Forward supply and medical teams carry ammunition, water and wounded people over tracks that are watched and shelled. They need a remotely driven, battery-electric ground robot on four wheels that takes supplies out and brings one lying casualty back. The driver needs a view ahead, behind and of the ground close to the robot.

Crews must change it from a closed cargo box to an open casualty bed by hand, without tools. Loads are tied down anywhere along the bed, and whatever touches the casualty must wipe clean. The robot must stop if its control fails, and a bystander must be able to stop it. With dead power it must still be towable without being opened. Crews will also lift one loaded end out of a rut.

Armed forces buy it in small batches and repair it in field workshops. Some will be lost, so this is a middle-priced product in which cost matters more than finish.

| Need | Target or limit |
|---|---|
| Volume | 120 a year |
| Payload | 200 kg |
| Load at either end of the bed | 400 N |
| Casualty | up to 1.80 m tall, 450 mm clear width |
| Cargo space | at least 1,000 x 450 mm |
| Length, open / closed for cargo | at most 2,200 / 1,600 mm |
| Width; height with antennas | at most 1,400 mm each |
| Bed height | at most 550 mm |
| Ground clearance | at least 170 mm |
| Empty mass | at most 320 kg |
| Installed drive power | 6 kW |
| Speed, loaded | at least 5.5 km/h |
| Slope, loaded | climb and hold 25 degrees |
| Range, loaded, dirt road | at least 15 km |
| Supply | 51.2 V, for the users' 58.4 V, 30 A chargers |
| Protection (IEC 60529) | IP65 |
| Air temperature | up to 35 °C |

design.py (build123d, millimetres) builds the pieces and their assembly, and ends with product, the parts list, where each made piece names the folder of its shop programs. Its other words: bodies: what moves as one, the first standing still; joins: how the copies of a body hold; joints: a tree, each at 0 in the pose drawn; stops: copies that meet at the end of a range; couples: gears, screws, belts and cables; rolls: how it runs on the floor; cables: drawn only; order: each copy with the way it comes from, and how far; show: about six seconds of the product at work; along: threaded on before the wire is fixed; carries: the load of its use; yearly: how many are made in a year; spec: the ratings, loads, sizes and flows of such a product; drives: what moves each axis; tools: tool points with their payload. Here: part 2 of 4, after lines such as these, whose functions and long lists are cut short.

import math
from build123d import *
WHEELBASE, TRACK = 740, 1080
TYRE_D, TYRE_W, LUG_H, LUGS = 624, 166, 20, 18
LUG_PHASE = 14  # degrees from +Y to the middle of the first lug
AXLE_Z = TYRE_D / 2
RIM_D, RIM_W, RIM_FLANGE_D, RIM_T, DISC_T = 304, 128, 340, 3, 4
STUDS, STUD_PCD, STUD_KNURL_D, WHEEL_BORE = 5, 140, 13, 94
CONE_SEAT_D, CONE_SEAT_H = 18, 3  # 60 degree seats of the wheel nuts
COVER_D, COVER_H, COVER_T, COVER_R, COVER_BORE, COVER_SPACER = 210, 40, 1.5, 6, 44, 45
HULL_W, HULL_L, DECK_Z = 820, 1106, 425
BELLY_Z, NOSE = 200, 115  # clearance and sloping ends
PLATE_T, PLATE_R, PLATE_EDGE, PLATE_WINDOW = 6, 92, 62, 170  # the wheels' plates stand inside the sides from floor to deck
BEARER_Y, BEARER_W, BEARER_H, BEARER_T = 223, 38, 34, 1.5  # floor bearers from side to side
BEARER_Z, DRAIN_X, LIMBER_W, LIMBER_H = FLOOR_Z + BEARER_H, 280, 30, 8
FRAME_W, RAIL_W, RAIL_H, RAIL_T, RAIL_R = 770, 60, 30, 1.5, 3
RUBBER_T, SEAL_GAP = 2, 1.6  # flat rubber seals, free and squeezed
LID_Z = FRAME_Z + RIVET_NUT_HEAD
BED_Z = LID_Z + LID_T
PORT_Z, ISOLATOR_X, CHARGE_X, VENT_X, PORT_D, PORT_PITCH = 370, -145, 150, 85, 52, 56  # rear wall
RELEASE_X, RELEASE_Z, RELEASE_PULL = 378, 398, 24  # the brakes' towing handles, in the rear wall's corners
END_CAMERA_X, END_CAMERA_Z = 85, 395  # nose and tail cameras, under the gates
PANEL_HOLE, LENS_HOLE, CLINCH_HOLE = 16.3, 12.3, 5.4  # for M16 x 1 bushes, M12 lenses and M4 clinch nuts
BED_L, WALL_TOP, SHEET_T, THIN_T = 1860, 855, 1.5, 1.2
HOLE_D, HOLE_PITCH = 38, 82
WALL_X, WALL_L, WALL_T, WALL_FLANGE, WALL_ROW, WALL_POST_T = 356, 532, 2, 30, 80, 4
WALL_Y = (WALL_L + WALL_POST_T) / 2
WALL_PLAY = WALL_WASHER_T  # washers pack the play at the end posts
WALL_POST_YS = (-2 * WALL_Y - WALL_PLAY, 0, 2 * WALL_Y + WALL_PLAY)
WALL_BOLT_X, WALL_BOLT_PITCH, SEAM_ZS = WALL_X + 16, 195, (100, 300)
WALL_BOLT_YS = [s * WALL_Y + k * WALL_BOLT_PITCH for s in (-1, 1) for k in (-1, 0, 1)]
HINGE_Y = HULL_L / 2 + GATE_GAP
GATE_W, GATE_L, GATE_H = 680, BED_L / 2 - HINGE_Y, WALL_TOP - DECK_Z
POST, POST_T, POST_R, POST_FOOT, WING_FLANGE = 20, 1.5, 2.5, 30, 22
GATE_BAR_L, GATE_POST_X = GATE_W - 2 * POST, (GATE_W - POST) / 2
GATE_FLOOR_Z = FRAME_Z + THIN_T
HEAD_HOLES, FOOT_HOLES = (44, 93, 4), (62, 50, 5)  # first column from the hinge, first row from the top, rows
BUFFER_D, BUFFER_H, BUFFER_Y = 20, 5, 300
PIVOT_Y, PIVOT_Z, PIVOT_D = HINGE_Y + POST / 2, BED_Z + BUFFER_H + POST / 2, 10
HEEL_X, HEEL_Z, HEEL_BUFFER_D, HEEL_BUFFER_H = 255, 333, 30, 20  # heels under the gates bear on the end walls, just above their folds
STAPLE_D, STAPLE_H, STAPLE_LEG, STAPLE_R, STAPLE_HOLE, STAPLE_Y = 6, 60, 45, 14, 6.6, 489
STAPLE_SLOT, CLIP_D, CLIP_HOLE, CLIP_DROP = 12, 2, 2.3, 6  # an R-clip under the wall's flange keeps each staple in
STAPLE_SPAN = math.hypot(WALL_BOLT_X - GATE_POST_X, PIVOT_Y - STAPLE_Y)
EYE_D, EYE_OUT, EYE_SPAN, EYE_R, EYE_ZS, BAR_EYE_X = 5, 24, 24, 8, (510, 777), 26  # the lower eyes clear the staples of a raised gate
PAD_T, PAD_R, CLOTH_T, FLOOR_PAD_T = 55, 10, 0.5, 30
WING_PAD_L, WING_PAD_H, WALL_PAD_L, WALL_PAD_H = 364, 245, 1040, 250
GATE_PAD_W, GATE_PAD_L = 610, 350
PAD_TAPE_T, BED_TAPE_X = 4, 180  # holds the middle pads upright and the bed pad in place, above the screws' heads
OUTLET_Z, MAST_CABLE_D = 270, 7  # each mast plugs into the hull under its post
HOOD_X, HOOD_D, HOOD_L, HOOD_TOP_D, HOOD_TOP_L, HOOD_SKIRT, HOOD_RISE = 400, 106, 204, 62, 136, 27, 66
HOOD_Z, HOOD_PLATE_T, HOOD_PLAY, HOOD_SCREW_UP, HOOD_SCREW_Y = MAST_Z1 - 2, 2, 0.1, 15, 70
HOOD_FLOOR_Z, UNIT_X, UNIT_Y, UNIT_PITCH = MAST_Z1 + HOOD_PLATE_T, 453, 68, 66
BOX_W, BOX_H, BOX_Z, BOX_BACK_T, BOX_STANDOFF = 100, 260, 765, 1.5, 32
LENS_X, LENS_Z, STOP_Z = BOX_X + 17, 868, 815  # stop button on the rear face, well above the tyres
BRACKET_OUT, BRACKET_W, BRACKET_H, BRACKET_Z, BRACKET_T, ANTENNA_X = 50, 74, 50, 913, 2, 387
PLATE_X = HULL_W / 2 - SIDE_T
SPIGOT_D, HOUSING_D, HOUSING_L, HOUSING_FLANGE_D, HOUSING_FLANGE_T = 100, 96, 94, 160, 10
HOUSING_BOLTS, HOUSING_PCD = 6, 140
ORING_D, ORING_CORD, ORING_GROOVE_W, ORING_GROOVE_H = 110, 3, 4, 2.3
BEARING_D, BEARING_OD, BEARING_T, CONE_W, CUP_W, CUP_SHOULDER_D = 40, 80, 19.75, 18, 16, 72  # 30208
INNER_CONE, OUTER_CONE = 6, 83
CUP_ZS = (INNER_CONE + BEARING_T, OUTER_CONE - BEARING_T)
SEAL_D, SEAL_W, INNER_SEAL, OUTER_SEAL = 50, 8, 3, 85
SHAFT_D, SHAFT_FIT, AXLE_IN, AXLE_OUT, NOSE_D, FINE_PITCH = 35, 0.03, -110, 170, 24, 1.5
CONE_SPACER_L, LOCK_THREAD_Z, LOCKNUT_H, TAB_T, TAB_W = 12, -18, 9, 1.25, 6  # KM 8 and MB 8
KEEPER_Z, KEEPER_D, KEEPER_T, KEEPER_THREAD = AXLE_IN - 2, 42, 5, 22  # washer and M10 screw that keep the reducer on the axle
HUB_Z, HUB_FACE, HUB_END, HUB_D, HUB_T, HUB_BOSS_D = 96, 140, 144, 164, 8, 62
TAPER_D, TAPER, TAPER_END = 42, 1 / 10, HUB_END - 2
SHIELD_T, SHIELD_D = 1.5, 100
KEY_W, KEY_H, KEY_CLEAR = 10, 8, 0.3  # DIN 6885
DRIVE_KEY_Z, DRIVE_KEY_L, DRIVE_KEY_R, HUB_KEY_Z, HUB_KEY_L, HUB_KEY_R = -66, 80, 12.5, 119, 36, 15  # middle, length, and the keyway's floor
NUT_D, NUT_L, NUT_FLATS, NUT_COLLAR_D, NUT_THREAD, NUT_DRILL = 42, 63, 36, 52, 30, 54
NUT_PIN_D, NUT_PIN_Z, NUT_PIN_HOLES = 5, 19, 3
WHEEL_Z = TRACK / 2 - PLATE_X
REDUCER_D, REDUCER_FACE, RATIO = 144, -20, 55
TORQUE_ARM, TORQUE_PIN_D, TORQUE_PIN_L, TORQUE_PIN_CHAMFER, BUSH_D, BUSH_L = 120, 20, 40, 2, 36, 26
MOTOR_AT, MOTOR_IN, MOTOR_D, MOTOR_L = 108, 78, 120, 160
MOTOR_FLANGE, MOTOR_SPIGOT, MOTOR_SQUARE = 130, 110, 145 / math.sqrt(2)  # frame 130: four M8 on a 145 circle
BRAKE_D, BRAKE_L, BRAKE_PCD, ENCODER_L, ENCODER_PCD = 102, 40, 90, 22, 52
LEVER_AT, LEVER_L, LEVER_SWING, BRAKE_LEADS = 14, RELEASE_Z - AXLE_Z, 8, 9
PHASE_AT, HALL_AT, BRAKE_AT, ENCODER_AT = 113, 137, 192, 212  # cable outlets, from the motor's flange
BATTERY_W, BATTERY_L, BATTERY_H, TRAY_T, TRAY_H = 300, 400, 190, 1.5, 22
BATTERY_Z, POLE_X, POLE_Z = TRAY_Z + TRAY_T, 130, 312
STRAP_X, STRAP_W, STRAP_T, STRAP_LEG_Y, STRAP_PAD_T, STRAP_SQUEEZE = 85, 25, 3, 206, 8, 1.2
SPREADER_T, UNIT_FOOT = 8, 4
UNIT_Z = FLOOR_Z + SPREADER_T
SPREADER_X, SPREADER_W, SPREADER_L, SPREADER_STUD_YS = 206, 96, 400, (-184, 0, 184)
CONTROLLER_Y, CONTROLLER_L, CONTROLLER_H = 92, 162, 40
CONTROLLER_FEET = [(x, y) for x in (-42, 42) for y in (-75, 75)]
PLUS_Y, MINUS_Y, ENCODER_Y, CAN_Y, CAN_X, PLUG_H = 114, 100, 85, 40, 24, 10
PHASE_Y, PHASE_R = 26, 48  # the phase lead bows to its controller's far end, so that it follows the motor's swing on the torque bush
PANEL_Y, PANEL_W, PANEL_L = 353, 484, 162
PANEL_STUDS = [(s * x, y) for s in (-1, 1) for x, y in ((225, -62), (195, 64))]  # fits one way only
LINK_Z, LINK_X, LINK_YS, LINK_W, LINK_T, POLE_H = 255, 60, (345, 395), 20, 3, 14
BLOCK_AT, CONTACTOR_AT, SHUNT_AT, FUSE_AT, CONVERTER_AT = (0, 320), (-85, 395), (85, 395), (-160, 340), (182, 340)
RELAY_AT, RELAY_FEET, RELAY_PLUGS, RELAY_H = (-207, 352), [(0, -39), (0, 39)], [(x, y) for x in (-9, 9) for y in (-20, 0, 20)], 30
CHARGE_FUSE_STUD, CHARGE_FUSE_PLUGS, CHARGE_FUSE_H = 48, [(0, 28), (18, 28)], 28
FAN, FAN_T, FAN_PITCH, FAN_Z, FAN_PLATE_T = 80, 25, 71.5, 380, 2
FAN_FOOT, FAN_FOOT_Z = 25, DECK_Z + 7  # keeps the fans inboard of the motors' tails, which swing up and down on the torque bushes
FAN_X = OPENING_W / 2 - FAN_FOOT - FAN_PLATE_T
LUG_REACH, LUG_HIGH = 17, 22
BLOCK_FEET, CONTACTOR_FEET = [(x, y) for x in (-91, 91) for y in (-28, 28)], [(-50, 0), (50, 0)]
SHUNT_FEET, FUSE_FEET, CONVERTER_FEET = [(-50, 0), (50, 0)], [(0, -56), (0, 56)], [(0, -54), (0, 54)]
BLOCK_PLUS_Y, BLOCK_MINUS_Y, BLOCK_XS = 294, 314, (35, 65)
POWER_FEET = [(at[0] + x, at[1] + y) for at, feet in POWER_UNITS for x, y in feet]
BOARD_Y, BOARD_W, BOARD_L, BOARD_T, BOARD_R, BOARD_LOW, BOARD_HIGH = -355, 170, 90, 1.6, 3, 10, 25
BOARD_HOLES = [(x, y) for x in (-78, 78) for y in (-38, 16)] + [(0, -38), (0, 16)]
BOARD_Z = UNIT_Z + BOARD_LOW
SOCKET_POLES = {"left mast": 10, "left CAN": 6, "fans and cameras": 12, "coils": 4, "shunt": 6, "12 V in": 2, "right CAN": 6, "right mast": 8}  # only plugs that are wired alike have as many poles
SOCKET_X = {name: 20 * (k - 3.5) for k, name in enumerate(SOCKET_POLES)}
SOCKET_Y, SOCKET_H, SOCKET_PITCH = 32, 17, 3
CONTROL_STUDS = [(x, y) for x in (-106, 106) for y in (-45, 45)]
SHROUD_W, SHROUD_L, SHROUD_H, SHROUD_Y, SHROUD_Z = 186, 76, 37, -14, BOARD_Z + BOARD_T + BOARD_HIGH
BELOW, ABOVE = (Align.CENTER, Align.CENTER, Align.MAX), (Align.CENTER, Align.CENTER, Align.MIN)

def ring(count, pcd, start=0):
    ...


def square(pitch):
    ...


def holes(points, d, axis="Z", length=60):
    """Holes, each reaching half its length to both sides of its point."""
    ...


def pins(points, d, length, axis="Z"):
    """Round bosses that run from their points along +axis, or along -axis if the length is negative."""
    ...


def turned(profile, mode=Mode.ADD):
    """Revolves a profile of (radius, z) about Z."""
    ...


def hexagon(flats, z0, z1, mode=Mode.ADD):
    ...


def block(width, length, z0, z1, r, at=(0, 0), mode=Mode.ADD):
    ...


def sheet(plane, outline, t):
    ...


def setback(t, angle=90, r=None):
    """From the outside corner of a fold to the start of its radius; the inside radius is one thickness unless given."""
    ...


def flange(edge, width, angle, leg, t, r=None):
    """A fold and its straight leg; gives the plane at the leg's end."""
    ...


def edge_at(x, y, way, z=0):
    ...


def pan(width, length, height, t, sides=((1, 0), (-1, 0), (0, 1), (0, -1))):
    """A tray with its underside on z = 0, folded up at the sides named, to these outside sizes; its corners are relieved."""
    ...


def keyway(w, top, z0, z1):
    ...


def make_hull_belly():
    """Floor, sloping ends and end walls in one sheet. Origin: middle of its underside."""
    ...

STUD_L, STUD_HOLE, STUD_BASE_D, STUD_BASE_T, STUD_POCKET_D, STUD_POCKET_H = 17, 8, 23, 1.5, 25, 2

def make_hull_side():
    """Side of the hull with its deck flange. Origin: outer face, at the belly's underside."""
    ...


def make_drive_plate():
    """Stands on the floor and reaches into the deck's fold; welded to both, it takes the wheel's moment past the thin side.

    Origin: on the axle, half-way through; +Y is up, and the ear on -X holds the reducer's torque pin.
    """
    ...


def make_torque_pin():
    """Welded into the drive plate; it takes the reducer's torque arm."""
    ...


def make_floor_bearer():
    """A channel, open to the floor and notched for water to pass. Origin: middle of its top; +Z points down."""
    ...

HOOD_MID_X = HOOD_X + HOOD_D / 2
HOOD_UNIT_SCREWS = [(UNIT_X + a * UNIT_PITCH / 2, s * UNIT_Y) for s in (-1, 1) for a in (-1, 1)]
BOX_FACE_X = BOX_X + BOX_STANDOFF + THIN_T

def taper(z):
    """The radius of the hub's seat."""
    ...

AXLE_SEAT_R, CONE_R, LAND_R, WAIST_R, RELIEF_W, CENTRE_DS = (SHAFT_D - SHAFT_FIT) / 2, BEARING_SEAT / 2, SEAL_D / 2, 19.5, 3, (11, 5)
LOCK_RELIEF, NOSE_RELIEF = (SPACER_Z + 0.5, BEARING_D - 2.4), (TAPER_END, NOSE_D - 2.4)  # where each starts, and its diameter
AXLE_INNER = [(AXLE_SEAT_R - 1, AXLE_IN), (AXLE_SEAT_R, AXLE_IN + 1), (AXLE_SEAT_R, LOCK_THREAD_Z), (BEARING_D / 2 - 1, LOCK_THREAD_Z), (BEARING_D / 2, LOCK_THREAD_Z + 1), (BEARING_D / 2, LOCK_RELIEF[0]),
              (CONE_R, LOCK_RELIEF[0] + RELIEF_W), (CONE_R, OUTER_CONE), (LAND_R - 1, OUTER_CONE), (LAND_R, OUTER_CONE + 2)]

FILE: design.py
AXLE_OUTER = [(NOSE_D / 2 - 1.2, AXLE_OUT), (NOSE_D / 2, AXLE_OUT - 1.2), (NOSE_D / 2, TAPER_END), (taper(TAPER_END) - 1, TAPER_END), (taper(TAPER_END - 1), TAPER_END - 1), (taper(HOUSING_L), HOUSING_L),
              (LAND_R - 0.5, HOUSING_L), (LAND_R, HOUSING_L - 0.5)]
AXLE_WAIST = [(WAIST_R + 1, INNER_CONE + CONE_W - 1), (WAIST_R, INNER_CONE + CONE_W + 3), (WAIST_R, OUTER_CONE - CONE_W - 3), (WAIST_R + 1, OUTER_CONE - CONE_W + 1)]
TAB_SLOT_R = 17
KEYWAYS = ((DRIVE_KEY_Z, DRIVE_KEY_L, KEY_W, DRIVE_KEY_R), (-12, 20, TAB_W, TAB_SLOT_R), (HUB_KEY_Z, HUB_KEY_L, KEY_W, HUB_KEY_R))  # the second takes the locknut's tab washer
CENTRE_DEPTHS = [d / 2 / math.tan(math.radians(30)) for d in CENTRE_DS]
KEEPER_CORE, KEEPER_DRILL = 8.5, KEEPER_THREAD + 8


def make_axle():
    """From the inside: M10 in its end, reducer seat, M40 x 1.5, two bearing seats, seal land, taper 1:10 for the hub, M24 x 1.5."""
    keeper = [(0, KEEPER_DRILL), (KEEPER_CORE / 2, KEEPER_DRILL - 1.5), (KEEPER_CORE / 2, KEEPER_THREAD), (5, KEEPER_THREAD), (5, 0.9), (CENTRE_DS[0] / 2, 0)]
    with BuildPart() as part:
        turned([*((r, AXLE_IN + z) for r, z in keeper), *AXLE_INNER, *AXLE_OUTER[::-1], (CENTRE_DS[1] / 2, AXLE_OUT), (0, AXLE_OUT - CENTRE_DEPTHS[1])])
        turned(AXLE_WAIST, Mode.SUBTRACT)
        for z, d in (LOCK_RELIEF, NOSE_RELIEF):
            turned([(d / 2, z), (LAND_R, z), (LAND_R, z + RELIEF_W), (d / 2, z + RELIEF_W)], Mode.SUBTRACT)
        for z, length, width, floor in KEYWAYS:
            with BuildSketch(Plane.YZ.offset(floor)):
                with Locations((0, z)):
                    SlotOverall(length, width, rotation=90)
            extrude(amount=KEY_H, mode=Mode.SUBTRACT)
        holes([(0, 0, HUB_END + NUT_PIN_Z)], NUT_PIN_D, "X")
    return part.part


CONE_SPACER_BORE = BEARING_D + 0.06
CONE_SPACER_OUTSIDE = [(LAND_R - 0.5, CONE_SPACER_L), (LAND_R, CONE_SPACER_L - 1), (LAND_R, 0)]


def make_cone_spacer():
    """Lies between locknut and inner cone, and the inner seal runs on it. The nut is set to 0.03 to 0.08 of end play, and locked by its tab washer."""
    with BuildPart() as part:
        turned([*CONE_SPACER_OUTSIDE, (CONE_SPACER_BORE / 2, 0), (CONE_SPACER_BORE / 2, CONE_SPACER_L - 0.5), (CONE_SPACER_BORE / 2 + 0.5, CONE_SPACER_L)])
    return part.part


SPACER_RING = ring(STUDS, STUD_PCD, 180 / STUDS)
HUB_BACK = [(HUB_BOSS_D / 2 - 0.5, HUB_Z), (HUB_BOSS_D / 2, HUB_Z + 0.5), (HUB_BOSS_D / 2, HUB_FACE - HUB_T - 4), (HUB_BOSS_D / 2 + 8, HUB_FACE - HUB_T),
            (HUB_D / 2 - 0.5, HUB_FACE - HUB_T), (HUB_D / 2, HUB_FACE - HUB_T + 0.5)]
HUB_FRONT = [(WHEEL_BORE / 2 - 1.1, HUB_END), (WHEEL_BORE / 2 - 0.1, HUB_END - 1), (WHEEL_BORE / 2 - 0.1, HUB_FACE), (HUB_D / 2 - 0.5, HUB_FACE), (HUB_D / 2, HUB_FACE - 0.5)]
HUB_SEAT = [(taper(HUB_Z) + 1, HUB_Z), (taper(HUB_Z + 1), HUB_Z + 1), (taper(HUB_END), HUB_END)]
HUB_KEYWAY = HUB_KEY_R + KEY_H + KEY_CLEAR


def make_hub():
    """Drawn onto the axle's taper by 200 Nm on its nut, it holds 600 Nm by friction; the key only backs that up."""
    with BuildPart() as part:
        turned(HUB_BACK + HUB_FRONT[::-1] + HUB_SEAT[::-1])
        keyway(KEY_W, HUB_KEYWAY, HUB_Z, HUB_END)
        holes([(*p, HUB_FACE) for p in ring(STUDS, STUD_PCD)], STUD_KNURL_D)
        holes([(*p, HUB_FACE) for p in SPACER_RING], 5)  # M5
    return part.part


NUT_FLAT_L, NUT_COLLAR_T, NUT_CORE = 22, 5, NOSE_D - FINE_PITCH
NUT_OUTSIDE = [(NUT_D / 2 - 1.5, NUT_L), (NUT_D / 2, NUT_L - 1.5), (NUT_D / 2, NUT_COLLAR_T), (NUT_COLLAR_D / 2 - 0.5, NUT_COLLAR_T), (NUT_COLLAR_D / 2, NUT_COLLAR_T - 0.5), (NUT_COLLAR_D / 2, 0)]
NUT_POINT = NUT_DRILL + NUT_CORE / 2 / math.tan(math.radians(70))


def make_hub_nut():
    """Blind M24 x 1.5 nut that draws the hub on and stands out through the wheel cover."""
    with BuildPart() as part:
        turned([(0, NUT_L), *NUT_OUTSIDE, (NOSE_D / 2, 0), (NOSE_D / 2, NUT_THREAD), (NUT_CORE / 2, NUT_THREAD), (NUT_CORE / 2, NUT_DRILL), (0, NUT_POINT)])
        with Locations(*[(0, s * (NUT_FLATS / 2 + 5), NUT_L) for s in (-1, 1)]):
            Box(NUT_D, 10, NUT_FLAT_L, align=BELOW, mode=Mode.SUBTRACT)
        with PolarLocations(0, NUT_PIN_HOLES, angular_range=180):  # the pin locks it at every sixth of a turn
            holes([(0, 0, NUT_PIN_Z)], NUT_PIN_D, "X")
    return part.part


def make_mud_shield():
    with BuildPart() as part:
        Cylinder(SHIELD_D / 2, SHIELD_T, align=ABOVE)
        holes([(0, 0)], HUB_BOSS_D + 0.2)
    return part.part


COVER_SCREW_HOLE = 5.5


def make_wheel_cover():
    """Origin: middle of its outer face; +Z points to the wheel."""
    with BuildPart() as part:
        Cylinder(COVER_D / 2, COVER_H, align=ABOVE)
        fillet(part.edges().sort_by(Axis.Z)[0], COVER_R)
        offset(amount=-COVER_T, openings=part.faces().sort_by(Axis.Z)[-1])
        holes([(0, 0)], COVER_BORE)
        holes(SPACER_RING, COVER_SCREW_HOLE)
    return part.part


def make_bearing_cup():
    """Origin: its thick end."""
    with BuildPart() as part:
        turned([(33, 0), (BEARING_OD / 2 - 1, 0), (BEARING_OD / 2, 1), (BEARING_OD / 2, CUP_W), (37, CUP_W)])
    return part.part


def make_bearing_cone():
    """Inner ring and rollers, placed like the cup."""
    z0, bore = BEARING_T - CONE_W, BEARING_D / 2
    with BuildPart() as part:
        turned([(bore, z0), (26, z0), (26, 3), (33.72, 3), (36.72, 15), (29, 16), (29, BEARING_T), (bore + 1, BEARING_T), (bore, BEARING_T - 1)])
    return part.part


def make_shaft_seal():
    shaft, rim = SEAL_D / 2, BEARING_OD / 2
    with BuildPart() as part:
        turned([(shaft, 1), (shaft + 3, 1), (shaft + 3, 6), (rim - 2, 6), (rim - 2, 0), (rim, 0), (rim, SEAL_W), (shaft, SEAL_W), (shaft, 7), (shaft + 1.5, 5), (shaft, 2.5)])
    return part.part


def make_locknut():
    with BuildPart() as part:
        turned([(BEARING_D / 2, 0), (29, 0), (29, LOCKNUT_H - 2), (25, LOCKNUT_H), (BEARING_D / 2, LOCKNUT_H)])
        with PolarLocations(29, 4):
            Box(5, 6, LOCKNUT_H, align=ABOVE, mode=Mode.SUBTRACT)
    return part.part


def make_tab_washer():
    """MB 8: its inner tab lies in the axle's slot, and an outer one is bent into the nut's."""
    with BuildPart() as part:  # the other outer tabs are left off
        turned([(BEARING_D / 2 + 0.1, 0), (25, 0), (25, TAB_T), (BEARING_D / 2 + 0.1, TAB_T)])
        with Locations((TAB_SLOT_R + 2.5, 0, 0), (26.5, 0, 0)):
            Box(4, TAB_W - 0.4, TAB_T, align=ABOVE)
        with Locations((28.5 - TAB_T / 2, 0, 0)):
            Box(TAB_T, TAB_W - 0.4, 6, align=BELOW)
    return part.part


def key(length):
    with BuildPart() as part:
        with BuildSketch(Plane.YZ):
            SlotOverall(length, KEY_W, rotation=90)
        extrude(amount=KEY_H)
    return part.part


STUD_END = 30


def make_wheel_stud():
    knurl = (STUD_KNURL_D + 0.06) / 2  # at its mean diameter; the ridges bite 0.15 a side into the hub
    with BuildPart() as part:
        turned([(0, -5), (10, -5), (10, 0), (knurl, 0), (knurl, HUB_T - 1), (6, HUB_T - 0.5), (6, STUD_END - 1), (5, STUD_END), (0, STUD_END)])
    return part.part


CONE_SEAT = [(CONE_SEAT_D / 2 - CONE_SEAT_H * math.tan(math.radians(30)), -CONE_SEAT_H), (CONE_SEAT_D / 2, 0)]
WHEEL_NUT_H = 13


def make_wheel_nut():
    """Origin: the face of the wheel's disc, in which its cone sits."""
    with BuildPart() as part:
        turned([(0, -CONE_SEAT_H), *CONE_SEAT, (CONE_SEAT_D / 2, 1), (0, 1)])
        hexagon(19, 1, WHEEL_NUT_H)
        holes([(0, 0)], 12)
    return part.part


# ================================================================ wheels
def both_sides(half):
    return half + [(r, -w) for r, w in reversed(half)]


VALVE_AT, VALVE_WAY, VALVE_D = (18, RIM_D / 2 + 1), (4, -3), 11  # TR13 valve, as (outward, radius)


def make_rim():
    """12 inch drop-centre rim with a flat disc. Origin: middle of the tyre."""
    seat, lip, half, disc = RIM_D / 2, RIM_FLANGE_D / 2, RIM_W / 2, HUB_FACE - WHEEL_Z
    with BuildPart() as part:
        turned(both_sides([(seat - 16, 24), (seat, 36), (seat, half), (lip - 4, half), (lip, half + 3), (lip, half + 8), (lip - RIM_T, half + 8), (lip - 6, half + RIM_T),
                           (seat, half + RIM_T), (seat - RIM_T, half), (seat - RIM_T, 38), (seat - 16 - RIM_T, 25)]))
        turned([(WHEEL_BORE / 2, disc), (seat - 17, disc), (seat - 17, disc + DISC_T), (WHEEL_BORE / 2, disc + DISC_T)])
        holes(ring(STUDS, STUD_PCD), 2 * CONE_SEAT[0][0])
        with Locations(*[(*p, disc + DISC_T) for p in ring(STUDS, STUD_PCD)]):
            Cone(CONE_SEAT[0][0], CONE_SEAT[1][0], CONE_SEAT_H, align=BELOW, mode=Mode.SUBTRACT)
        holes(SPACER_RING, 14)
        with Locations(Plane((-VALVE_AT[1], 0, VALVE_AT[0]), z_dir=(-VALVE_WAY[1], 0, VALVE_WAY[0]))):
            Cylinder(VALVE_D / 2 + 0.25, 30, align=ABOVE, mode=Mode.SUBTRACT)
    return part.part


def tyre_section(bead, bulge, shoulder_x, crown, seat):
    """A section about X through (x, radius) points: two round sidewalls and a spherical crown, closed at the rim."""
    shoulder = (shoulder_x, math.sqrt(crown ** 2 - shoulder_x ** 2))
    left = [(-x, r) for x, r in (bead, bulge, shoulder, seat)]
    with BuildSketch() as section:
        with BuildLine():
            ThreePointArc(bead, bulge, shoulder)
            ThreePointArc(shoulder, (0, crown), left[2])
            ThreePointArc(left[2], left[1], left[0])
            Polyline(left[0], left[3], seat, bead)
        make_face()
    return section.sketch


def tyre_room(wall):
    return tyre_section((RIM_W / 2 - 10 - wall, RIM_FLANGE_D / 2 + 1), (TYRE_W / 2 - 8 - wall, 224), TYRE_W / 2 - 21 - wall, TYRE_D / 2 - LUG_H - 8 - wall, (RIM_W / 2 - 12 - wall, RIM_D / 2 + wall))


def make_tyre():
    """6.00-12 tractor tyre about X, with two rows of staggered dog-leg lugs."""
    top, half, bead, seat, lip = TYRE_D / 2, TYRE_W / 2, RIM_W / 2, RIM_D / 2, RIM_FLANGE_D / 2 + 1
    outside = tyre_section((bead, lip), (half - 1, 224), half - 16, top - LUG_H, (bead, seat))
    shoulder = half - 6
    edge = math.sqrt(top ** 2 - shoulder ** 2)
    with BuildPart() as tread:
        with BuildSketch():
            with BuildLine():
                ThreePointArc((shoulder, edge), (0, top), (-shoulder, edge))
                Polyline((-shoulder, edge), (-half, 264), (-half + 14, 250), (half - 14, 250), (half, 264), (shoulder, edge))
            make_face()
        revolve(axis=Axis.X)
    rows = []
    for s in (1, -1):
        with BuildPart() as lug:
            with BuildSketch(Plane((0, 240, 0), x_dir=(1, 0, 0), z_dir=(0, -1, 0))) as plan:
                Polygon(*[(s * x, y) for x, y in ((-10, 24), (45, -30), (half + 12, -44), (half + 12, -20), (57, -8), (6, 42))][::s], align=None)
                fillet(plan.vertices().filter_by(lambda v: abs(v.X) < 70), 10)
            extrude(amount=85, dir=(0, 1, 0))
            add(tread.part.rotate(Axis.X, 180), mode=Mode.INTERSECT)
        rows.append(lug.part)
    with BuildPart() as part:
        revolve(outside, Axis.X)
        add([rows[k % 2].rotate(Axis.X, LUG_PHASE + 180 * k / LUGS, transform=True) for k in range(2 * LUGS)])
        revolve(tyre_room(0), Axis.X, mode=Mode.SUBTRACT)
    return part.part


def make_inner_tube():
    """Inflated against the tyre and the rim, about X; its valve looks out along +X."""
    with BuildPart() as part:
        revolve(tyre_room(0), Axis.X)
        revolve(tyre_room(2), Axis.X, mode=Mode.SUBTRACT)
        for z, d, length in ((-8, VALVE_D, 46), (38, 8, 15)):
            with Locations(Plane((VALVE_AT[0], 0, VALVE_AT[1]), z_dir=(VALVE_WAY[0], 0, VALVE_WAY[1])).offset(z)):
                Cylinder(d / 2, length, align=ABOVE)
    return part.part


# ================================================================ gearmotors, bought
REDUCER_BACK, BUSH_Z = -2 * MOTOR_IN - REDUCER_FACE, 2 - TORQUE_PIN_L


def make_reducer_case():
    """Rides on the axle, and only its torque arm bears on the hull. Placed like the bearing housing; the motor's flange looks along +X."""
    face, back, r = REDUCER_FACE, REDUCER_BACK, REDUCER_D / 2
    with BuildPart() as part:
        turned([(0, face), (r - 3, face), (r, face - 3), (r, back + 14), (r - 8, back + 6), (40, back + 6), (38, back), (0, back)])
        sheet(Plane.XY.offset(BUSH_Z), [(-TORQUE_ARM, -18), (-r / 2, -r / 2 - 10), (-r / 2, r / 2 + 10), (-TORQUE_ARM, 18)], face - BUSH_Z - 3)
        pins([(-TORQUE_ARM, 0, BUSH_Z)], BUSH_D + 8, BUSH_L)
        holes([(-TORQUE_ARM, 0, BUSH_Z)], BUSH_D)
        pins([(0, 0, -MOTOR_IN)], 104, MOTOR_AT - 14, "X")
        with BuildSketch(Plane.YZ.offset(MOTOR_AT)):
            with Locations((0, -MOTOR_IN)):
                RectangleRounded(MOTOR_FLANGE, MOTOR_FLANGE, 12)
        extrude(amount=-14)
        pins([(-35, s * 35, back + 6) for s in (-1, 1)], 14, -10)  # the upper plug is the breather, the lower the drain
        turned([(0, face), (25.05, face), (25.05, face - 12), (r - 8, face - 12), (r - 8, back + 18), (25.05, back + 18), (25.05, back), (0, back)], Mode.SUBTRACT)
        holes([(MOTOR_AT, 0, -MOTOR_IN)], 32.1, "X", 76.1)
        holes([(MOTOR_AT, 0, -MOTOR_IN)], 28.1, "X", 110)
        holes([(MOTOR_AT, 0, -MOTOR_IN)], MOTOR_SPIGOT, "X", 7)
        holes([(MOTOR_AT - 7, a, b - MOTOR_IN) for a, b in square(MOTOR_SQUARE)], 8, "X", 14)  # M8
    return part.part


def make_torque_bush():
    """Rubber, a push fit on the hull's pin; it gives to what the welded hull is out of line."""
    return sleeve(0.97 * TORQUE_PIN_D, (BUSH_D, 0, BUSH_L))


def make_reducer_output():
    """Hollow shaft and crown wheel, clamped between the axle's shoulder and its end washer."""
    front, rear, end, bore, room = REDUCER_FACE - 12.05, REDUCER_BACK + 18.05, REDUCER_BACK - 1, SHAFT_D / 2, KEEPER_D / 2 + 1
    with BuildPart() as part:
        turned([(bore + 0.5, LOCK_THREAD_Z), (25, LOCK_THREAD_Z), (25, front), (31, front), (31, -44), (61, -44), (61, -63.5), (34, -63.5), (25, -56), (25, rear + 6), (31, rear + 6), (31, rear),
                (25, rear), (25, end), (room, end), (room, KEEPER_Z), (bore, KEEPER_Z), (bore, LOCK_THREAD_Z - 0.5)])
        keyway(KEY_W, DRIVE_KEY_R + KEY_H + KEY_CLEAR, KEEPER_Z, LOCK_THREAD_Z)
    return part.part


def make_reducer_input():
    """Sleeve and pinion, placed like the motor."""
    with BuildPart() as part:
        turned([(0, -74), (10, -74), (14, -50), (14, -38), (16, -38), (16, -4), (10, -4), (9.5, -4.5), (9.5, -42), (0, -42)])
        keyway(6, 12.3, -42, -4)
    return part.part


def make_motor_stator():
    """Finned housing, end shields, winding, bearings and terminal box. Origin: its flange; +Z runs to the tail, +X into the hull."""
    spigot = MOTOR_SPIGOT / 2 - 0.03
    with BuildPart() as part:
        block(MOTOR_FLANGE, MOTOR_FLANGE, 0, 8, 12)
        turned([(0, -3), (spigot - 0.5, -3), (spigot, -2.5), (spigot, 0), (52, 0), (52, MOTOR_L - 16), (MOTOR_D / 2 - 2, MOTOR_L - 16), (MOTOR_D / 2 - 2, MOTOR_L), (0, MOTOR_L)])
        with Locations((0, 0, 20)):
            with PolarLocations(MOTOR_D / 2 - 5, 24, 7.5):
                Box(10, 3, MOTOR_L - 36, align=ABOVE)
        block(32, 44, PHASE_AT - 14, HALL_AT + 8, 4, (60, 0))
        pins([(76, 0, PHASE_AT)], 18, 6, "X")
        pins([(76, 0, HALL_AT)], 10, 6, "X")
        turned([(0, -3), (10.05, -3), (10.05, 14), (48, 14), (48, 18), (33, 18), (33, 34), (30.6, 34), (30.6, 124), (33, 124), (33, 140), (48, 140), (48, 144), (8.55, 144), (8.55, MOTOR_L), (0, MOTOR_L)], Mode.SUBTRACT)
        holes(square(MOTOR_SQUARE), 9, length=20)
        holes([(*p, MOTOR_L) for p in ring(3, BRAKE_PCD, 60)], 5, length=26)  # M5
    return part.part


def make_motor_rotor():
    """Magnet rotor on its shaft: keyed in front, with a flat on the tail for brake and encoder."""
    tail = MOTOR_L + BRAKE_L + ENCODER_L - 5
    with BuildPart() as part:
        turned([(0, -40), (8.5, -40), (9.49, -39), (9.49, -3.5), (10, -3.5), (10, 14.1), (13, 14.1), (13, 34), (30, 34), (30, 124), (12, 124), (12, 143.9), (8.5, 143.9), (8.5, MOTOR_L + 2),
                (5.99, MOTOR_L + 2), (5.99, tail - 0.5), (5.5, tail), (0, tail)])
        with Locations((9, 0, -22)):
            Box(6, 6, 32)
        with Locations((8, 0, MOTOR_L + 2)):
            Box(6, 12, tail, align=ABOVE, mode=Mode.SUBTRACT)
    return part.part


def flatted_bore():
    with BuildSketch() as section:
        Circle(6)
        with Locations((8, 0)):
            Rectangle(6, 12, mode=Mode.SUBTRACT)
    extrude(section.sketch, BRAKE_L, mode=Mode.SUBTRACT)


def make_brake_body():
    """Magnet, springs and armature, with a lead for its coil and one for its release switch."""
    r, outlet = BRAKE_D / 2, BRAKE_AT - MOTOR_L
    with BuildPart() as part:
        turned([(12.05, 0), (r, 0), (r, BRAKE_L - 2), (r - 2, BRAKE_L), (12.05, BRAKE_L), (12.05, 13.1), (38, 13.1), (38, 4.9), (12.05, 4.9)])
        pins([(r - 4, s * BRAKE_LEADS, outlet) for s in (-1, 1)], 9, 12, "X")
        for s in (-1, 1):  # pivots of the release lever
            pins([(s * (r - 2), 0, LEVER_AT)], 8, s * 8, "X")
            pins([(s * (r - 2), 0, LEVER_AT)], 11, s * 3.6, "X")
        holes(ring(3, BRAKE_PCD, 60), 5.5, length=100)
        holes([(*p, BRAKE_L) for p in ring(2, ENCODER_PCD, 90)], 3, length=16)  # M3
    return part.part


def make_brake_lever():
    """Hand release: tilted to +Z, it lifts the armature against the springs. Origin: on its pivot; +Y is up."""
    r = BRAKE_D / 2 + 2
    with BuildPart() as part:
        with BuildSketch():
            Circle(r + 3)
            Circle(r, mode=Mode.SUBTRACT)
            with Locations((0, -7 - r)):
                Rectangle(3 * r, 2 * r, mode=Mode.SUBTRACT)
        extrude(amount=7, both=True)
        block(12, LEVER_L + 6 - r, -2.5, 2.5, 2, (0, (LEVER_L + 8 + r) / 2))
        holes([(0, 0)], 8.1, "X", 3 * r)
        holes([(0, LEVER_L)], 2.5)
    return part.part


RELEASE_DEPTH, RELEASE_THREAD, PISTON_Z = 50, 12, -44


def make_release_body():
    """M16 x 1 bush with a wiper; a quarter turn locks its handle at any pull. Origin: on its seal."""
    with BuildPart() as part:
        turned([(1.2, -RELEASE_DEPTH), (6, -RELEASE_DEPTH), (7, 1 - RELEASE_DEPTH), (7, -RELEASE_THREAD - 1), (8, -RELEASE_THREAD), (8, 0), (11, 0), (11, 4), (9, 6), (3.04, 6),
                (3.04, PISTON_Z + 4 + RELEASE_PULL), (5.04, PISTON_Z + 4 + RELEASE_PULL), (5.04, PISTON_Z), (1.2, PISTON_Z)])
    return part.part


def make_release_handle():
    """Placed like its body, pushed home."""
    with BuildPart() as part:
        turned([(0, PISTON_Z), (5, PISTON_Z), (5, PISTON_Z + 4), (3, PISTON_Z + 4), (3, 24), (0, 24)])
        block(12, 48, 24, 36, 5)
    return part.part


def make_brake_disc():
    with BuildPart() as part:
        turned([(0, 2), (12, 2), (12, 5), (37, 5), (37, 13), (12, 13), (12, 22), (0, 22)])
        flatted_bore()
    return part.part


def make_encoder_body():
    with BuildPart() as part:
        turned([(9.05, 0), (30, 0), (30, 3), (22, 3), (22, ENCODER_L), (0, ENCODER_L), (0, 19), (9.05, 19), (9.05, 11.1), (19, 11.1), (19, 8.9), (9.05, 8.9)])
        pins([(20, 0, ENCODER_AT - MOTOR_L - BRAKE_L)], 8, 10, "X")
        holes(ring(2, ENCODER_PCD, 90), 3.4)
    return part.part


def make_encoder_disc():
    with BuildPart() as part:
        turned([(0, 2), (9, 2), (9, 9), (18, 9), (18, 11), (9, 11), (9, 16), (0, 16)])
        flatted_bore()
    return part.part


# ================================================================ electrics
def make_battery_tray():
    with BuildPart() as part:
        pan(BATTERY_W + 8, 2 * BEARER_Y - BEARER_W, TRAY_H, TRAY_T)
        block(BATTERY_W - 70, BATTERY_L - 70, 0, TRAY_T, 15, mode=Mode.SUBTRACT)
    return part.part


STRAP_Z, STRAP_TOP, STRAP_PAD_L = BEARER_Z + STUD_BASE_T, BATTERY_Z + BATTERY_H + STRAP_PAD_T - STRAP_SQUEEZE, 20


def make_battery_strap():
    """Presses on the battery's two ends. Origin: on its studs' bases."""
    high, back = STRAP_TOP - STRAP_Z, setback(STRAP_T)
    with BuildPart() as part:
        with Locations((0, 0, high)):
            Box(STRAP_W, 2 * (STRAP_LEG_Y - STRAP_T), STRAP_T, align=ABOVE)
        for s in (-1, 1):
            leg = flange(edge_at(0, s * (STRAP_LEG_Y - STRAP_T), (0, s), high), STRAP_W, -90, high + STRAP_T - 2 * back, STRAP_T)
            flange(leg, STRAP_W, 90, 23, STRAP_T)
        holes([(0, s * BEARER_Y) for s in (-1, 1)], 7)
    return part.part


def make_strap_pad():
    with BuildPart() as part:
        block(STRAP_W, STRAP_PAD_L, 0, STRAP_PAD_T, 3)
    return part.part


def make_battery():
    with BuildPart() as part:
        block(BATTERY_W, BATTERY_L, 0, BATTERY_H, 10)
        pins([(s * POLE_X, BATTERY_L / 2, POLE_Z - BATTERY_Z) for s in (-1, 1)], 26, 14, "Y")
        pins([(x, BATTERY_L / 2, CHARGE_LEAD_Z - BATTERY_Z) for x in (0, -35)], 18, 14, "Y")  # charge and data plugs
        for s in (-1, 1):  # grips
            block(110, 26, BATTERY_H - 22, BATTERY_H, 8, (0, s * 150), Mode.SUBTRACT)
    return part.part


CHARGE_LEAD_Z = 330


def mounting_plate(width, length, studs, tapped, d, windows=()):
    """Lies flat on the floor; pockets clear the studs' bases."""
    with BuildPart() as part:
        block(width, length, 0, SPREADER_T, 6)
        holes(studs, STUD_HOLE)
        holes(studs, STUD_POCKET_D, length=2 * STUD_POCKET_H)
        holes(tapped, d)
        for at, size in windows:
            block(*size, 0, SPREADER_T, 6, at, Mode.SUBTRACT)
    return part.part


SPREADER_TAPS = [(x, s * CONTROLLER_Y + y) for s in (-1, 1) for x, y in CONTROLLER_FEET]
PANEL_WINDOWS = [((0, -32), (150, 60)), ((182, -13), (44, 84)), *(((s * 122, -26), (36, 84)) for s in (-1, 1)), *(((s * 85, 42), (70, 26)) for s in (-1, 1))]
PANEL_TAPS = [(x, y - PANEL_Y) for x, y in POWER_FEET]


def make_heat_spreader():
    return mounting_plate(SPREADER_W, SPREADER_L, [(0, y) for y in SPREADER_STUD_YS], SPREADER_TAPS, 4)  # M4

def make_power_panel():
    return mounting_plate(PANEL_W, PANEL_L, PANEL_STUDS, PANEL_TAPS, 4, PANEL_WINDOWS)  # M4


def make_control_plate():
    return mounting_plate(SHROUD_W + 58, BOARD_L + 30, CONTROL_STUDS, BOARD_HOLES, 3, [((s * 39, 0), (56, 90)) for s in (-1, 1)])  # M3


def foot(width, length, screws):
    block(width, length, 0, UNIT_FOOT, 4)
    holes(screws, 4.5)


MOTOR_Y = WHEELBASE / 2 - MOTOR_AT


def make_motor_controller():
    """+Y points to its own axle. Its keyed plugs stand on top."""
    plugs = ((PHASE_Y, 20), (MOTOR_Y - HALL_AT, 12), (PLUS_Y, 12), (MINUS_Y, 12), (MOTOR_Y - BRAKE_AT, 10), (ENCODER_Y, 10))
    with BuildPart() as part:
        foot(SPREADER_W, CONTROLLER_L, CONTROLLER_FEET)
        block(72, CONTROLLER_L - 8, UNIT_FOOT, CONTROLLER_H, 5)
        for y, size in plugs:
            block(size + 6, size, CONTROLLER_H, CONTROLLER_H + PLUG_H, 2, (0, y - CONTROLLER_Y))
        pins([(s * CAN_X, CAN_Y - CONTROLLER_Y, CONTROLLER_H) for s in (-1, 1)], 12, PLUG_H)
    return part.part


POLE_BASE = LINK_Z - UNIT_Z


def poles(points):
    """M8 terminal studs on pillars."""
    pins(points, 20, POLE_BASE)
    pins([(*p, POLE_BASE) for p in points], 8, POLE_H)


def make_distribution_block():
    with BuildPart() as part:
        foot(196, 80, BLOCK_FEET)
        block(168, 80, UNIT_FOOT, 32, 5)
        poles([(s * LINK_X, LINK_YS[0] - BLOCK_AT[1]) for s in (-1, 1)])
        pins([(s * x, y - BLOCK_AT[1], 32) for s in (-1, 1) for x in BLOCK_XS for y in (BLOCK_PLUS_Y, BLOCK_MINUS_Y)] + [(s * 25, LINK_YS[0] - BLOCK_AT[1], 32) for s in (-1, 1)], 12, PLUG_H)
    return part.part


def make_contactor():
    with BuildPart() as part:
        foot(112, 50, CONTACTOR_FEET)
        block(84, 50, UNIT_FOOT, POLE_BASE - 5, 10)
        poles([(s * 25, 0) for s in (-1, 1)])
        pins([(0, s * 14, POLE_BASE - 5) for s in (-1, 1)], 9, PLUG_H)  # coil plug and fused tap
    return part.part


def make_shunt():
    with BuildPart() as part:
        foot(112, 40, SHUNT_FEET)
        block(80, 36, UNIT_FOOT, 26, 4)
        with Locations((0, 0, POLE_BASE - 10)):
            Box(50, 16, 3)
        poles([(s * 25, 0) for s in (-1, 1)])
        pins([(0, 13, 26)], 9, PLUG_H)
    return part.part


def make_main_fuse():
    with BuildPart() as part:
        foot(36, 124, FUSE_FEET)
        block(32, 98, UNIT_FOOT, 30, 4)
        block(18, 44, 30, POLE_BASE, 3)
        with Locations((-10, 0, 30), (10, 0, 30)):  # walls that keep the lugs in line
            Box(3, 90, POLE_BASE + LINK_T - 30, align=ABOVE)
        poles([(0, s * 35) for s in (-1, 1)])
    return part.part


def make_converter():
    with BuildPart() as part:
        foot(64, 120, CONVERTER_FEET)
        block(64, 94, UNIT_FOOT, 26, 4)
        with Locations((0, 0, 26)):
            with GridLocations(10, 0, 6, 1):
                Box(3, 56, 6, align=ABOVE)
        pins([(0, -38, 26), (-14, 38, 26), (14, 38, 26)], 10, PLUG_H)
    return part.part


def make_brake_relay():
    with BuildPart() as part:
        foot(40, 90, RELAY_FEET)
        block(40, 66, UNIT_FOOT, RELAY_H, 4)
        pins([(*p, RELAY_H) for p in RELAY_PLUGS], 10, PLUG_H)
    return part.part


def make_charge_fuse():
    """Origin: between its two studs."""
    with BuildPart() as part:
        block(2 * CHARGE_FUSE_STUD + 20, 30, 0, STRAP_T, 4)
        block(66, 54, 0, CHARGE_FUSE_H, 4, (0, 12))
        pins([(*p, CHARGE_FUSE_H) for p in CHARGE_FUSE_PLUGS], 16, PLUG_H)
        holes([(s * CHARGE_FUSE_STUD, 0) for s in (-1, 1)], 7)
    return part.part


def make_fan_plate():
    """Hangs by its folded foot from the side rail between two motors. Origin: middle of the fan."""
    width, low, high = FAN + 8, -FAN / 2 - 3, FAN_FOOT_Z - setback(FAN_PLATE_T) - FAN_Z
    with BuildPart() as part:
        with BuildSketch() as outline:
            with Locations((0, (high + low) / 2)):
                Rectangle(width, high - low)
            fillet(outline.vertices().group_by(Axis.Y)[0], 4)
        extrude(amount=FAN_PLATE_T)
        flange(edge_at(0, high, (0, 1)), width, 90, FAN_FOOT - FAN_PLATE_T, FAN_PLATE_T)
        holes([(0, 0)], FAN - 4)
        holes(square(FAN_PITCH), CLINCH_HOLE)
    return part.part


def make_fan():
    with BuildPart() as part:  # frame and impeller are one piece here
        block(FAN, FAN, 0, FAN_T, 4)
        holes([(0, 0)], FAN - 4)
        holes(square(FAN_PITCH), 4.4)
        pins([(0, 0)], 32, FAN_T - 2)
        with PolarLocations(FAN / 3, 4, 45):
            Box(26, 3, 3, align=ABOVE)
        with Locations((0, 0, 14)):
            with PolarLocations(25, 7):
                Box(22, 18, 1.2, rotation=(40, 0, 0))
    return part.part


def make_copper_link():
    pitch = LINK_YS[1] - LINK_YS[0]
    with BuildPart() as part:
        block(LINK_W, pitch + LINK_W + 4, 0, LINK_T, 4)
        holes([(0, s * pitch / 2) for s in (-1, 1)], 9)
    return part.part


PORT_DEPTH = 44


def port_body():
    """Square flange outside the wall; the body is inside."""
    block(PORT_PITCH + 14, PORT_PITCH + 14, 0, 4, 6)
    pins([(0, 0)], PORT_D - 1, -PORT_DEPTH)
    holes(square(PORT_PITCH), 4.5)


def make_port_gasket():
    with BuildPart() as part:
        block(PORT_PITCH + 14, PORT_PITCH + 14, 0, RUBBER_T, 6)
        holes([(0, 0)], PORT_D)
        holes(square(PORT_PITCH), 4.5)
    return part.part


def make_isolator():
    with BuildPart() as part:
        port_body()
        pins([(s * 15, 0, -PORT_DEPTH) for s in (-1, 1)], 14, -12)
        pins([(0, 0, 4)], 46, 10)
        block(44, 12, 14, 32, 4)
    return part.part


def make_charge_socket():
    with BuildPart() as part:
        port_body()
        turned([(0, 4), (21, 4), (21, 14), (23, 14), (23, 26), (21, 28), (0, 28)])
    return part.part


def make_vent():
    with BuildPart() as part:
        turned([(0, -10), (7.4, -10), (8, -9.4), (8, 0), (11, 0), (11, 6), (9, 8), (0, 8)])
    return part.part


def make_drain_valve():
    with BuildPart() as part:
        turned([(0, -10), (7.4, -10), (8, -9.4), (8, 0), (11, 0), (11, 2), (9, 3), (0, 3)])
    return part.part


def make_drain_nut():
    """Water reaches the valve through the slots in its face."""
    with BuildPart() as part:
        hexagon(22, 0, 6)
        holes([(0, 0)], 16)
        with PolarLocations(0, 3, 30, 180):
            Box(30, 3, 2, align=ABOVE, mode=Mode.SUBTRACT)
    return part.part


def make_control_board():
    with BuildPart() as part:
        block(BOARD_W, BOARD_L, 0, BOARD_T, BOARD_R)
        holes(BOARD_HOLES, 3.2)
    return part.part


def header(poles):
    """Micro-Fit 3.0 header with its latched plug in place."""
    length = SOCKET_PITCH * (poles / 2 - 1) + 7.15
    with BuildPart() as part:
        block(length, 7.4, 0, 9.9, 0.5)
        block(length - 1, 8.2, 9.9, SOCKET_H, 0.5)
        block(3.4, 3, 5, SOCKET_H - 2, 0.5, (0, 4.6))
    return part.part


def make_board_cover():
    """Open toward the row of plugs, which it leaves free. Origin: middle of its top; +Z points down."""
    with BuildPart() as part:
        pan(SHROUD_W, SHROUD_L, SHROUD_H, SHEET_T, ((1, 0), (-1, 0), (0, 1)))
        holes([(x, SHROUD_Y - y) for x, y in BOARD_HOLES], 3.4)
    return part.part


# ================================================================ standard parts
def shank(d, length):
    end = min(0.12 * d, 0.6)
    return [(0, -length), (d / 2 - end, -length), (d / 2, end - length), (d / 2, 0)]


def cap_screw(d, length):
    head, key_flats = {3: (5.5, 2.5), 4: (7, 3), 5: (8.5, 4), 6: (10, 5), 8: (13, 6), 10: (16, 8)}[d]
    with BuildPart() as part:
        turned(shank(d, length) + [(head / 2, 0), (head / 2, 0.9 * d), (head / 2 - 0.09 * d, d), (0, d)])
        hexagon(key_flats, 0.45 * d, d, Mode.SUBTRACT)
    return part.part


def button_screw(d, length):
    head, key_flats = {3: (5.7, 2), 4: (7.6, 2.5), 5: (9.5, 3), 6: (10.5, 4)}[d]
    high = 0.55 * d
    with BuildPart() as part:
        turned(shank(d, length) + [(head / 2, 0), (head / 2, 0.15 * high), (0.45 * head, 0.4 * high), (0.34 * head, 0.75 * high), (0.23 * head, high), (0, high)])
        hexagon(key_flats, 0.4 * high, high, Mode.SUBTRACT)
    return part.part


def nut(d, insert=0):
    flats, high = {6: (10, 5.2), 8: (13, 6.8), 16: (19, 4)}[d]
    with BuildPart() as part:
        hexagon(flats, 0, high)
        if insert:
            turned([(0, high), (0.47 * flats, high), (0.4 * flats, high + insert), (0, high + insert)])
        holes([(0, 0)], d)
    return part.part


def sleeve(bore, *steps):
    """A bush of (diameter, from, to) steps."""
    with BuildPart() as part:
        for d, z0, z1 in steps:
            pins([(0, 0, z0)], d, z1 - z0)
        if bore:
            holes([(0, 0)], bore, length=200)
    return part.part


def spacer(d, flats, length, stud):
    with BuildPart() as part:
        hexagon(flats, 0, length)
        pins([(0, 0)], d, -stud)
        holes([(0, 0, length)], d, length=2 * min(2.5 * d, length - 2))
    return part.part


def blind_nut(d, z0, z1, *steps):
    """A closed nut of (diameter, from, to) steps, bored between z0 and z1."""
    with BuildPart() as part:
        for size, start, end in steps:
            pins([(0, 0, start)], size, end - start)
        holes([(0, 0, (z0 + z1) / 2)], d, length=z1 - z0)
    return part.part


def make_spring_pin():
    with BuildPart() as part:  # its slit is left closed
        Cylinder(NUT_PIN_D / 2 + 0.02, NUT_D - 2)
        holes([(0, 0)], NUT_PIN_D - 2)
    return part.part


def weld_bolt(length):
    return sleeve(0, (18, -3.2, 0), (8, 0, length))


def make_cable_lug():
    """Ring lug with its barrel turned up, on +X."""
    with BuildPart() as part:
        block(LUG_REACH + 16, 16, 0, LINK_T, 7, (LUG_REACH / 2, 0))
        pins([(LUG_REACH, 0, LINK_T)], 12, LUG_HIGH - LINK_T)
        holes([(0, 0)], 8.4)
    return part.part


def make_cable_saddle():
    """Origin: middle of its adhesive base; cables pass along Y."""
    with BuildPart() as part:
        with BuildSketch(Plane.XZ):
            with Locations((0, -14)):
                RectangleRounded(30, 28, 2)
                RectangleRounded(27, 25, 1, mode=Mode.SUBTRACT)
        extrude(amount=8, both=True)
    return part.part


def make_pad_tape():
    with BuildPart() as part:
        block(WALL_L - 60, 25, 0, PAD_TAPE_T, 2)
    return part.part


def grommet(bore, hole, wall):
    return sleeve(bore, (hole + 4, -1.5, 0), (hole, 0, wall), (hole + 4, wall, wall + 1.5))


SHOULDER_L, SHOULDER_THREAD = 30, 13


def make_shoulder_screw():
    """ISO 7379; its shank passes right through post and lug, so that the thread only keeps it in. Origin: its shoulder; the thread points to -Z."""
    with BuildPart() as part:
        turned(shank(8, SHOULDER_THREAD) + [(PIVOT_D / 2 - 0.02, 0), (PIVOT_D / 2 - 0.02, SHOULDER_L), (8, SHOULDER_L), (8, SHOULDER_L + 7), (0, SHOULDER_L + 7)])
        hexagon(5, SHOULDER_L + 3, SHOULDER_L + 7, Mode.SUBTRACT)
    return part.part


def make_o_ring():
    with BuildPart() as part:
        Torus((ORING_D + ORING_CORD) / 2, ORING_CORD / 2)
    return part.part


def make_buffer():
    with BuildPart() as part:
        turned([(0, 0), (BUFFER_D / 2, 0), (0.42 * BUFFER_D, -BUFFER_H), (0, -BUFFER_H)])
    return part.part


HEEL_THREAD = 10


def make_heel_buffer():
    """Origin: its steel base, which is tapped M8."""
    r = HEEL_BUFFER_D / 2
    with BuildPart() as part:
        turned([(4, 0), (r, 0), (r, HEEL_BUFFER_H - 2), (r - 2, HEEL_BUFFER_H), (0, HEEL_BUFFER_H), (0, HEEL_THREAD), (4, HEEL_THREAD)])
    return part.part


# ================================================================ places
def on(point, z_dir, x_dir=None):
    return Plane(point, x_dir=x_dir, z_dir=z_dir).location


X, Y, Z = Vector(1, 0, 0), Vector(0, 1, 0), Vector(0, 0, 1)
FLIP = Rot(180, 0, 0)
TURNS = [Rot(0, 0, 0), Rot(0, 0, 180)]  # right and left side; head and foot end
CORNER_SIGNS = {"front right": (1, -1), "rear right": (1, 1), "front left": (-1, -1), "rear left": (-1, 1)}
CORNERS = [on((a * PLATE_X, b * WHEELBASE / 2, AXLE_Z), X * a, Y * -b) for a, b in CORNER_SIGNS.values()]
DRIVE_PLATES = [on((a * (PLATE_X - PLATE_T / 2), b * WHEELBASE / 2, AXLE_Z), X * -b, Y * -b) for a, b in CORNER_SIGNS.values()]
TYRES = [Pos(a * TRACK / 2, b * WHEELBASE / 2, AXLE_Z) for a, b in CORNER_SIGNS.values()]  # all chevrons point the same way
MOTORS = [c * on((MOTOR_AT, 0, -MOTOR_IN), X, -Z) for c in CORNERS]
BRAKES = [m * Pos(0, 0, MOTOR_L) for m in MOTORS]
ENCODERS = [b * Pos(0, 0, BRAKE_L) for b in BRAKES]
MOTOR_X, LEVER_Y = PLATE_X - MOTOR_IN, MOTOR_Y - MOTOR_L - LEVER_AT
LEVERS = [on((a * MOTOR_X, b * LEVER_Y, AXLE_Z), Y * -b, X * b) for a, b in CORNER_SIGNS.values()]
BEARINGS = [c * place for c in CORNERS for place in (Pos(0, 0, CUP_ZS[0]) * FLIP, Pos(0, 0, CUP_ZS[1]))]
HOUSING_RING = ring(HOUSING_BOLTS, HOUSING_PCD)
CONTROLLERS = [Pos(a * SPREADER_X, b * CONTROLLER_Y, UNIT_Z) * TURNS[b < 0] for a, b in CORNER_SIGNS.values()]
HINGES = [(turn, s) for turn in TURNS for s in (1, -1)]
STAPLES = [turn * on((s * (GATE_POST_X + WALL_BOLT_X) / 2, -(PIVOT_Y + STAPLE_Y) / 2, WALL_TOP), Z, (s * (WALL_BOLT_X - GATE_POST_X), PIVOT_Y - STAPLE_Y, 0)) for turn, s in HINGES]
CLIPS = [place * Pos(STAPLE_SPAN / 2, 0, -CLIP_DROP) for place in STAPLES]
HEEL_BUFFERS = [turn * on((s * HEEL_X, -HINGE_Y - POST, HEEL_Z), Y) for turn, s in HINGES]
GATE_Y, END_POST_Y = -HINGE_Y - GATE_L / 2, -(BED_L - POST) / 2
EYES = ([turn * on((s * GATE_POST_X, -BED_L / 2, z), -Y, Z) for turn, s in HINGES for z in EYE_ZS]
        + [turn * on((s * BAR_EYE_X, -BED_L / 2, DECK_Z + RAIL_H / 2), -Y, X) for turn, s in HINGES])
WING_PADS = [turn * on((s * GATE_BAR_L / 2, GATE_Y + 1, GATE_FLOOR_Z + FLOOR_PAD_T + WING_PAD_H / 2), X * -s, Y) for turn, s in HINGES]
GATE_PADS = [turn * Pos(0, -HINGE_Y - GATE_PAD_L / 2 - 3, GATE_FLOOR_Z) for turn in TURNS]
WALL_PADS = [turn * on((WALL_X - PAD_TAPE_T, 0, BED_Z + BUFFER_H + WALL_PAD_H / 2), -X, Y) for turn in TURNS]
TAPES = ([turn * on((WALL_X, s * WALL_Y, WALL_TOP - WALL_ROW - 1.5 * HOLE_PITCH), -X, Y) for turn in TURNS for s in (-1, 1)]
         + [turn * on((BED_TAPE_X, s * WALL_Y, BED_Z), Z, Y) for turn in TURNS for s in (-1, 1)])
BED_PAD_PLACE = Pos(0, 0, BED_Z + PAD_TAPE_T) * Rot(0, 0, 90)
TIES = [turn * on((s * GATE_W / 2, -HINGE_Y - column - 1.5 * HOLE_PITCH, WALL_TOP - row - 2 * HOLE_PITCH), X * s, Y * s)
        for turn, (column, row, _) in zip(TURNS, (HEAD_HOLES, FOOT_HOLES)) for s in (1, -1)]
HOOD_SEATS = [((x, s * HOOD_SCREW_Y), way) for x, way in ((HOOD_X, -X), (HOOD_X + HOOD_D, X)) for s in (-1, 1)] + [((HOOD_MID_X, s * HOOD_L / 2), Y * s) for s in (-1, 1)]
HOOD_SCREWS = [turn * on((*at, HOOD_Z + HOOD_SCREW_UP), way) for turn in TURNS for at, way in HOOD_SEATS]
RADIO_SCREWS = [turn * Pos(x, y, HOOD_FLOOR_Z + 3) for turn in TURNS for x, y in HOOD_UNIT_SCREWS]
LENSES = [turn * on((LENS_X, s * BOX_W / 2, LENS_Z), Y * s, X) for turn in TURNS for s in (-1, 1)]
END_LENSES = [turn * on((END_CAMERA_X, -HULL_L / 2, END_CAMERA_Z), -Y, X) for turn in TURNS]
STOPS = [on((s * LENS_X, BOX_W / 2, STOP_Z), Y) for s in (1, -1)]
BOXES = [turn * on((BOX_FACE_X, 0, BOX_Z), -X, -Y) for turn in TURNS]
ANTENNAS = [turn * Pos(ANTENNA_X, 0, BRACKET_Z) for turn in TURNS]
SEAM_WAYS = (-1, -1, 1)  # the side of each post on which its screws' heads lie
SEAMS = [turn * on((WALL_BOLT_X, y + s * (WALL_POST_T / 2 + WALL_T * (y == 0)), LID_Z + z), Y * s) for turn in TURNS for y, s in zip(WALL_POST_YS, SEAM_WAYS) for z in SEAM_ZS]
SEAM_NUTS = [turn * on((WALL_BOLT_X, y - s * (WALL_POST_T / 2 + WALL_PLAY * (y != 0) + WALL_T), LID_Z + z), Y * -s) for turn in TURNS for y, s in zip(WALL_POST_YS, SEAM_WAYS) for z in SEAM_ZS]
SEAM_WASHERS = [turn * on((WALL_BOLT_X, s * (WALL_Y + WALL_L / 2), LID_Z + z), Y * s) for turn in TURNS for s in (-1, 1) for z in SEAM_ZS]
WALL_BOLTS = [(s * WALL_BOLT_X, y) for s in (1, -1) for y in WALL_BOLT_YS]
OUTLETS = [turn * on((HULL_W / 2, 0, OUTLET_Z), X, Y) for turn in TURNS]
RELEASES = [on((s * RELEASE_X, HULL_L / 2, RELEASE_Z), Y, X) for s in (1, -1)]
FANS = [turn * on((FAN_X, 0, FAN_Z), X, Y) for turn in TURNS]
DRAIN = on((DRAIN_X, 0, BELLY_Z), -Z)
VENT, PORTS = on((VENT_X, HULL_L / 2, PORT_Z), Y), [on((x, HULL_L / 2, PORT_Z), Y, X) for x in (ISOLATOR_X, CHARGE_X)]


def copies(shape, places):
    return [place * shape for place in places]


def pattern(places, points, z=0):
    return [place * Pos(x, y, z) for place in places for x, y in points]


def raised(places, z):
    return [place * Pos(0, 0, z) for place in places]


def behind(places, t):
    """On the far side of a wall of thickness t."""
    return [place * Pos(0, 0, -t) * FLIP for place in places]


def sockets(poles):
    return [Pos(SOCKET_X[name], BOARD_Y + SOCKET_Y, BOARD_Z + BOARD_T) for name in SOCKET_POLES if SOCKET_POLES[name] == poles]


HERE = [Location()]

if __name__ == "__main__":
    assembly = Compound(children=[
        Pos(0, 0, BELLY_Z) * make_hull_belly(),  # Hull belly-1
        *copies(make_hull_side(), [t * Pos(HULL_W / 2, 0, BELLY_Z) for t in TURNS]),  # Hull side
        *copies(make_drive_plate(), DRIVE_PLATES),  # Drive plate
        *copies(weld_bolt(30), pattern(CORNERS, HOUSING_RING, -PLATE_T)),  # Housing bolt
        *copies(make_torque_pin(), pattern(CORNERS, [(-TORQUE_ARM, 0)], -TORQUE_PIN_L)),  # Torque pin
        *copies(make_floor_bearer(), [Pos(0, s * BEARER_Y, BEARER_Z) * FLIP for s in (-1, 1)]),  # Floor bearer
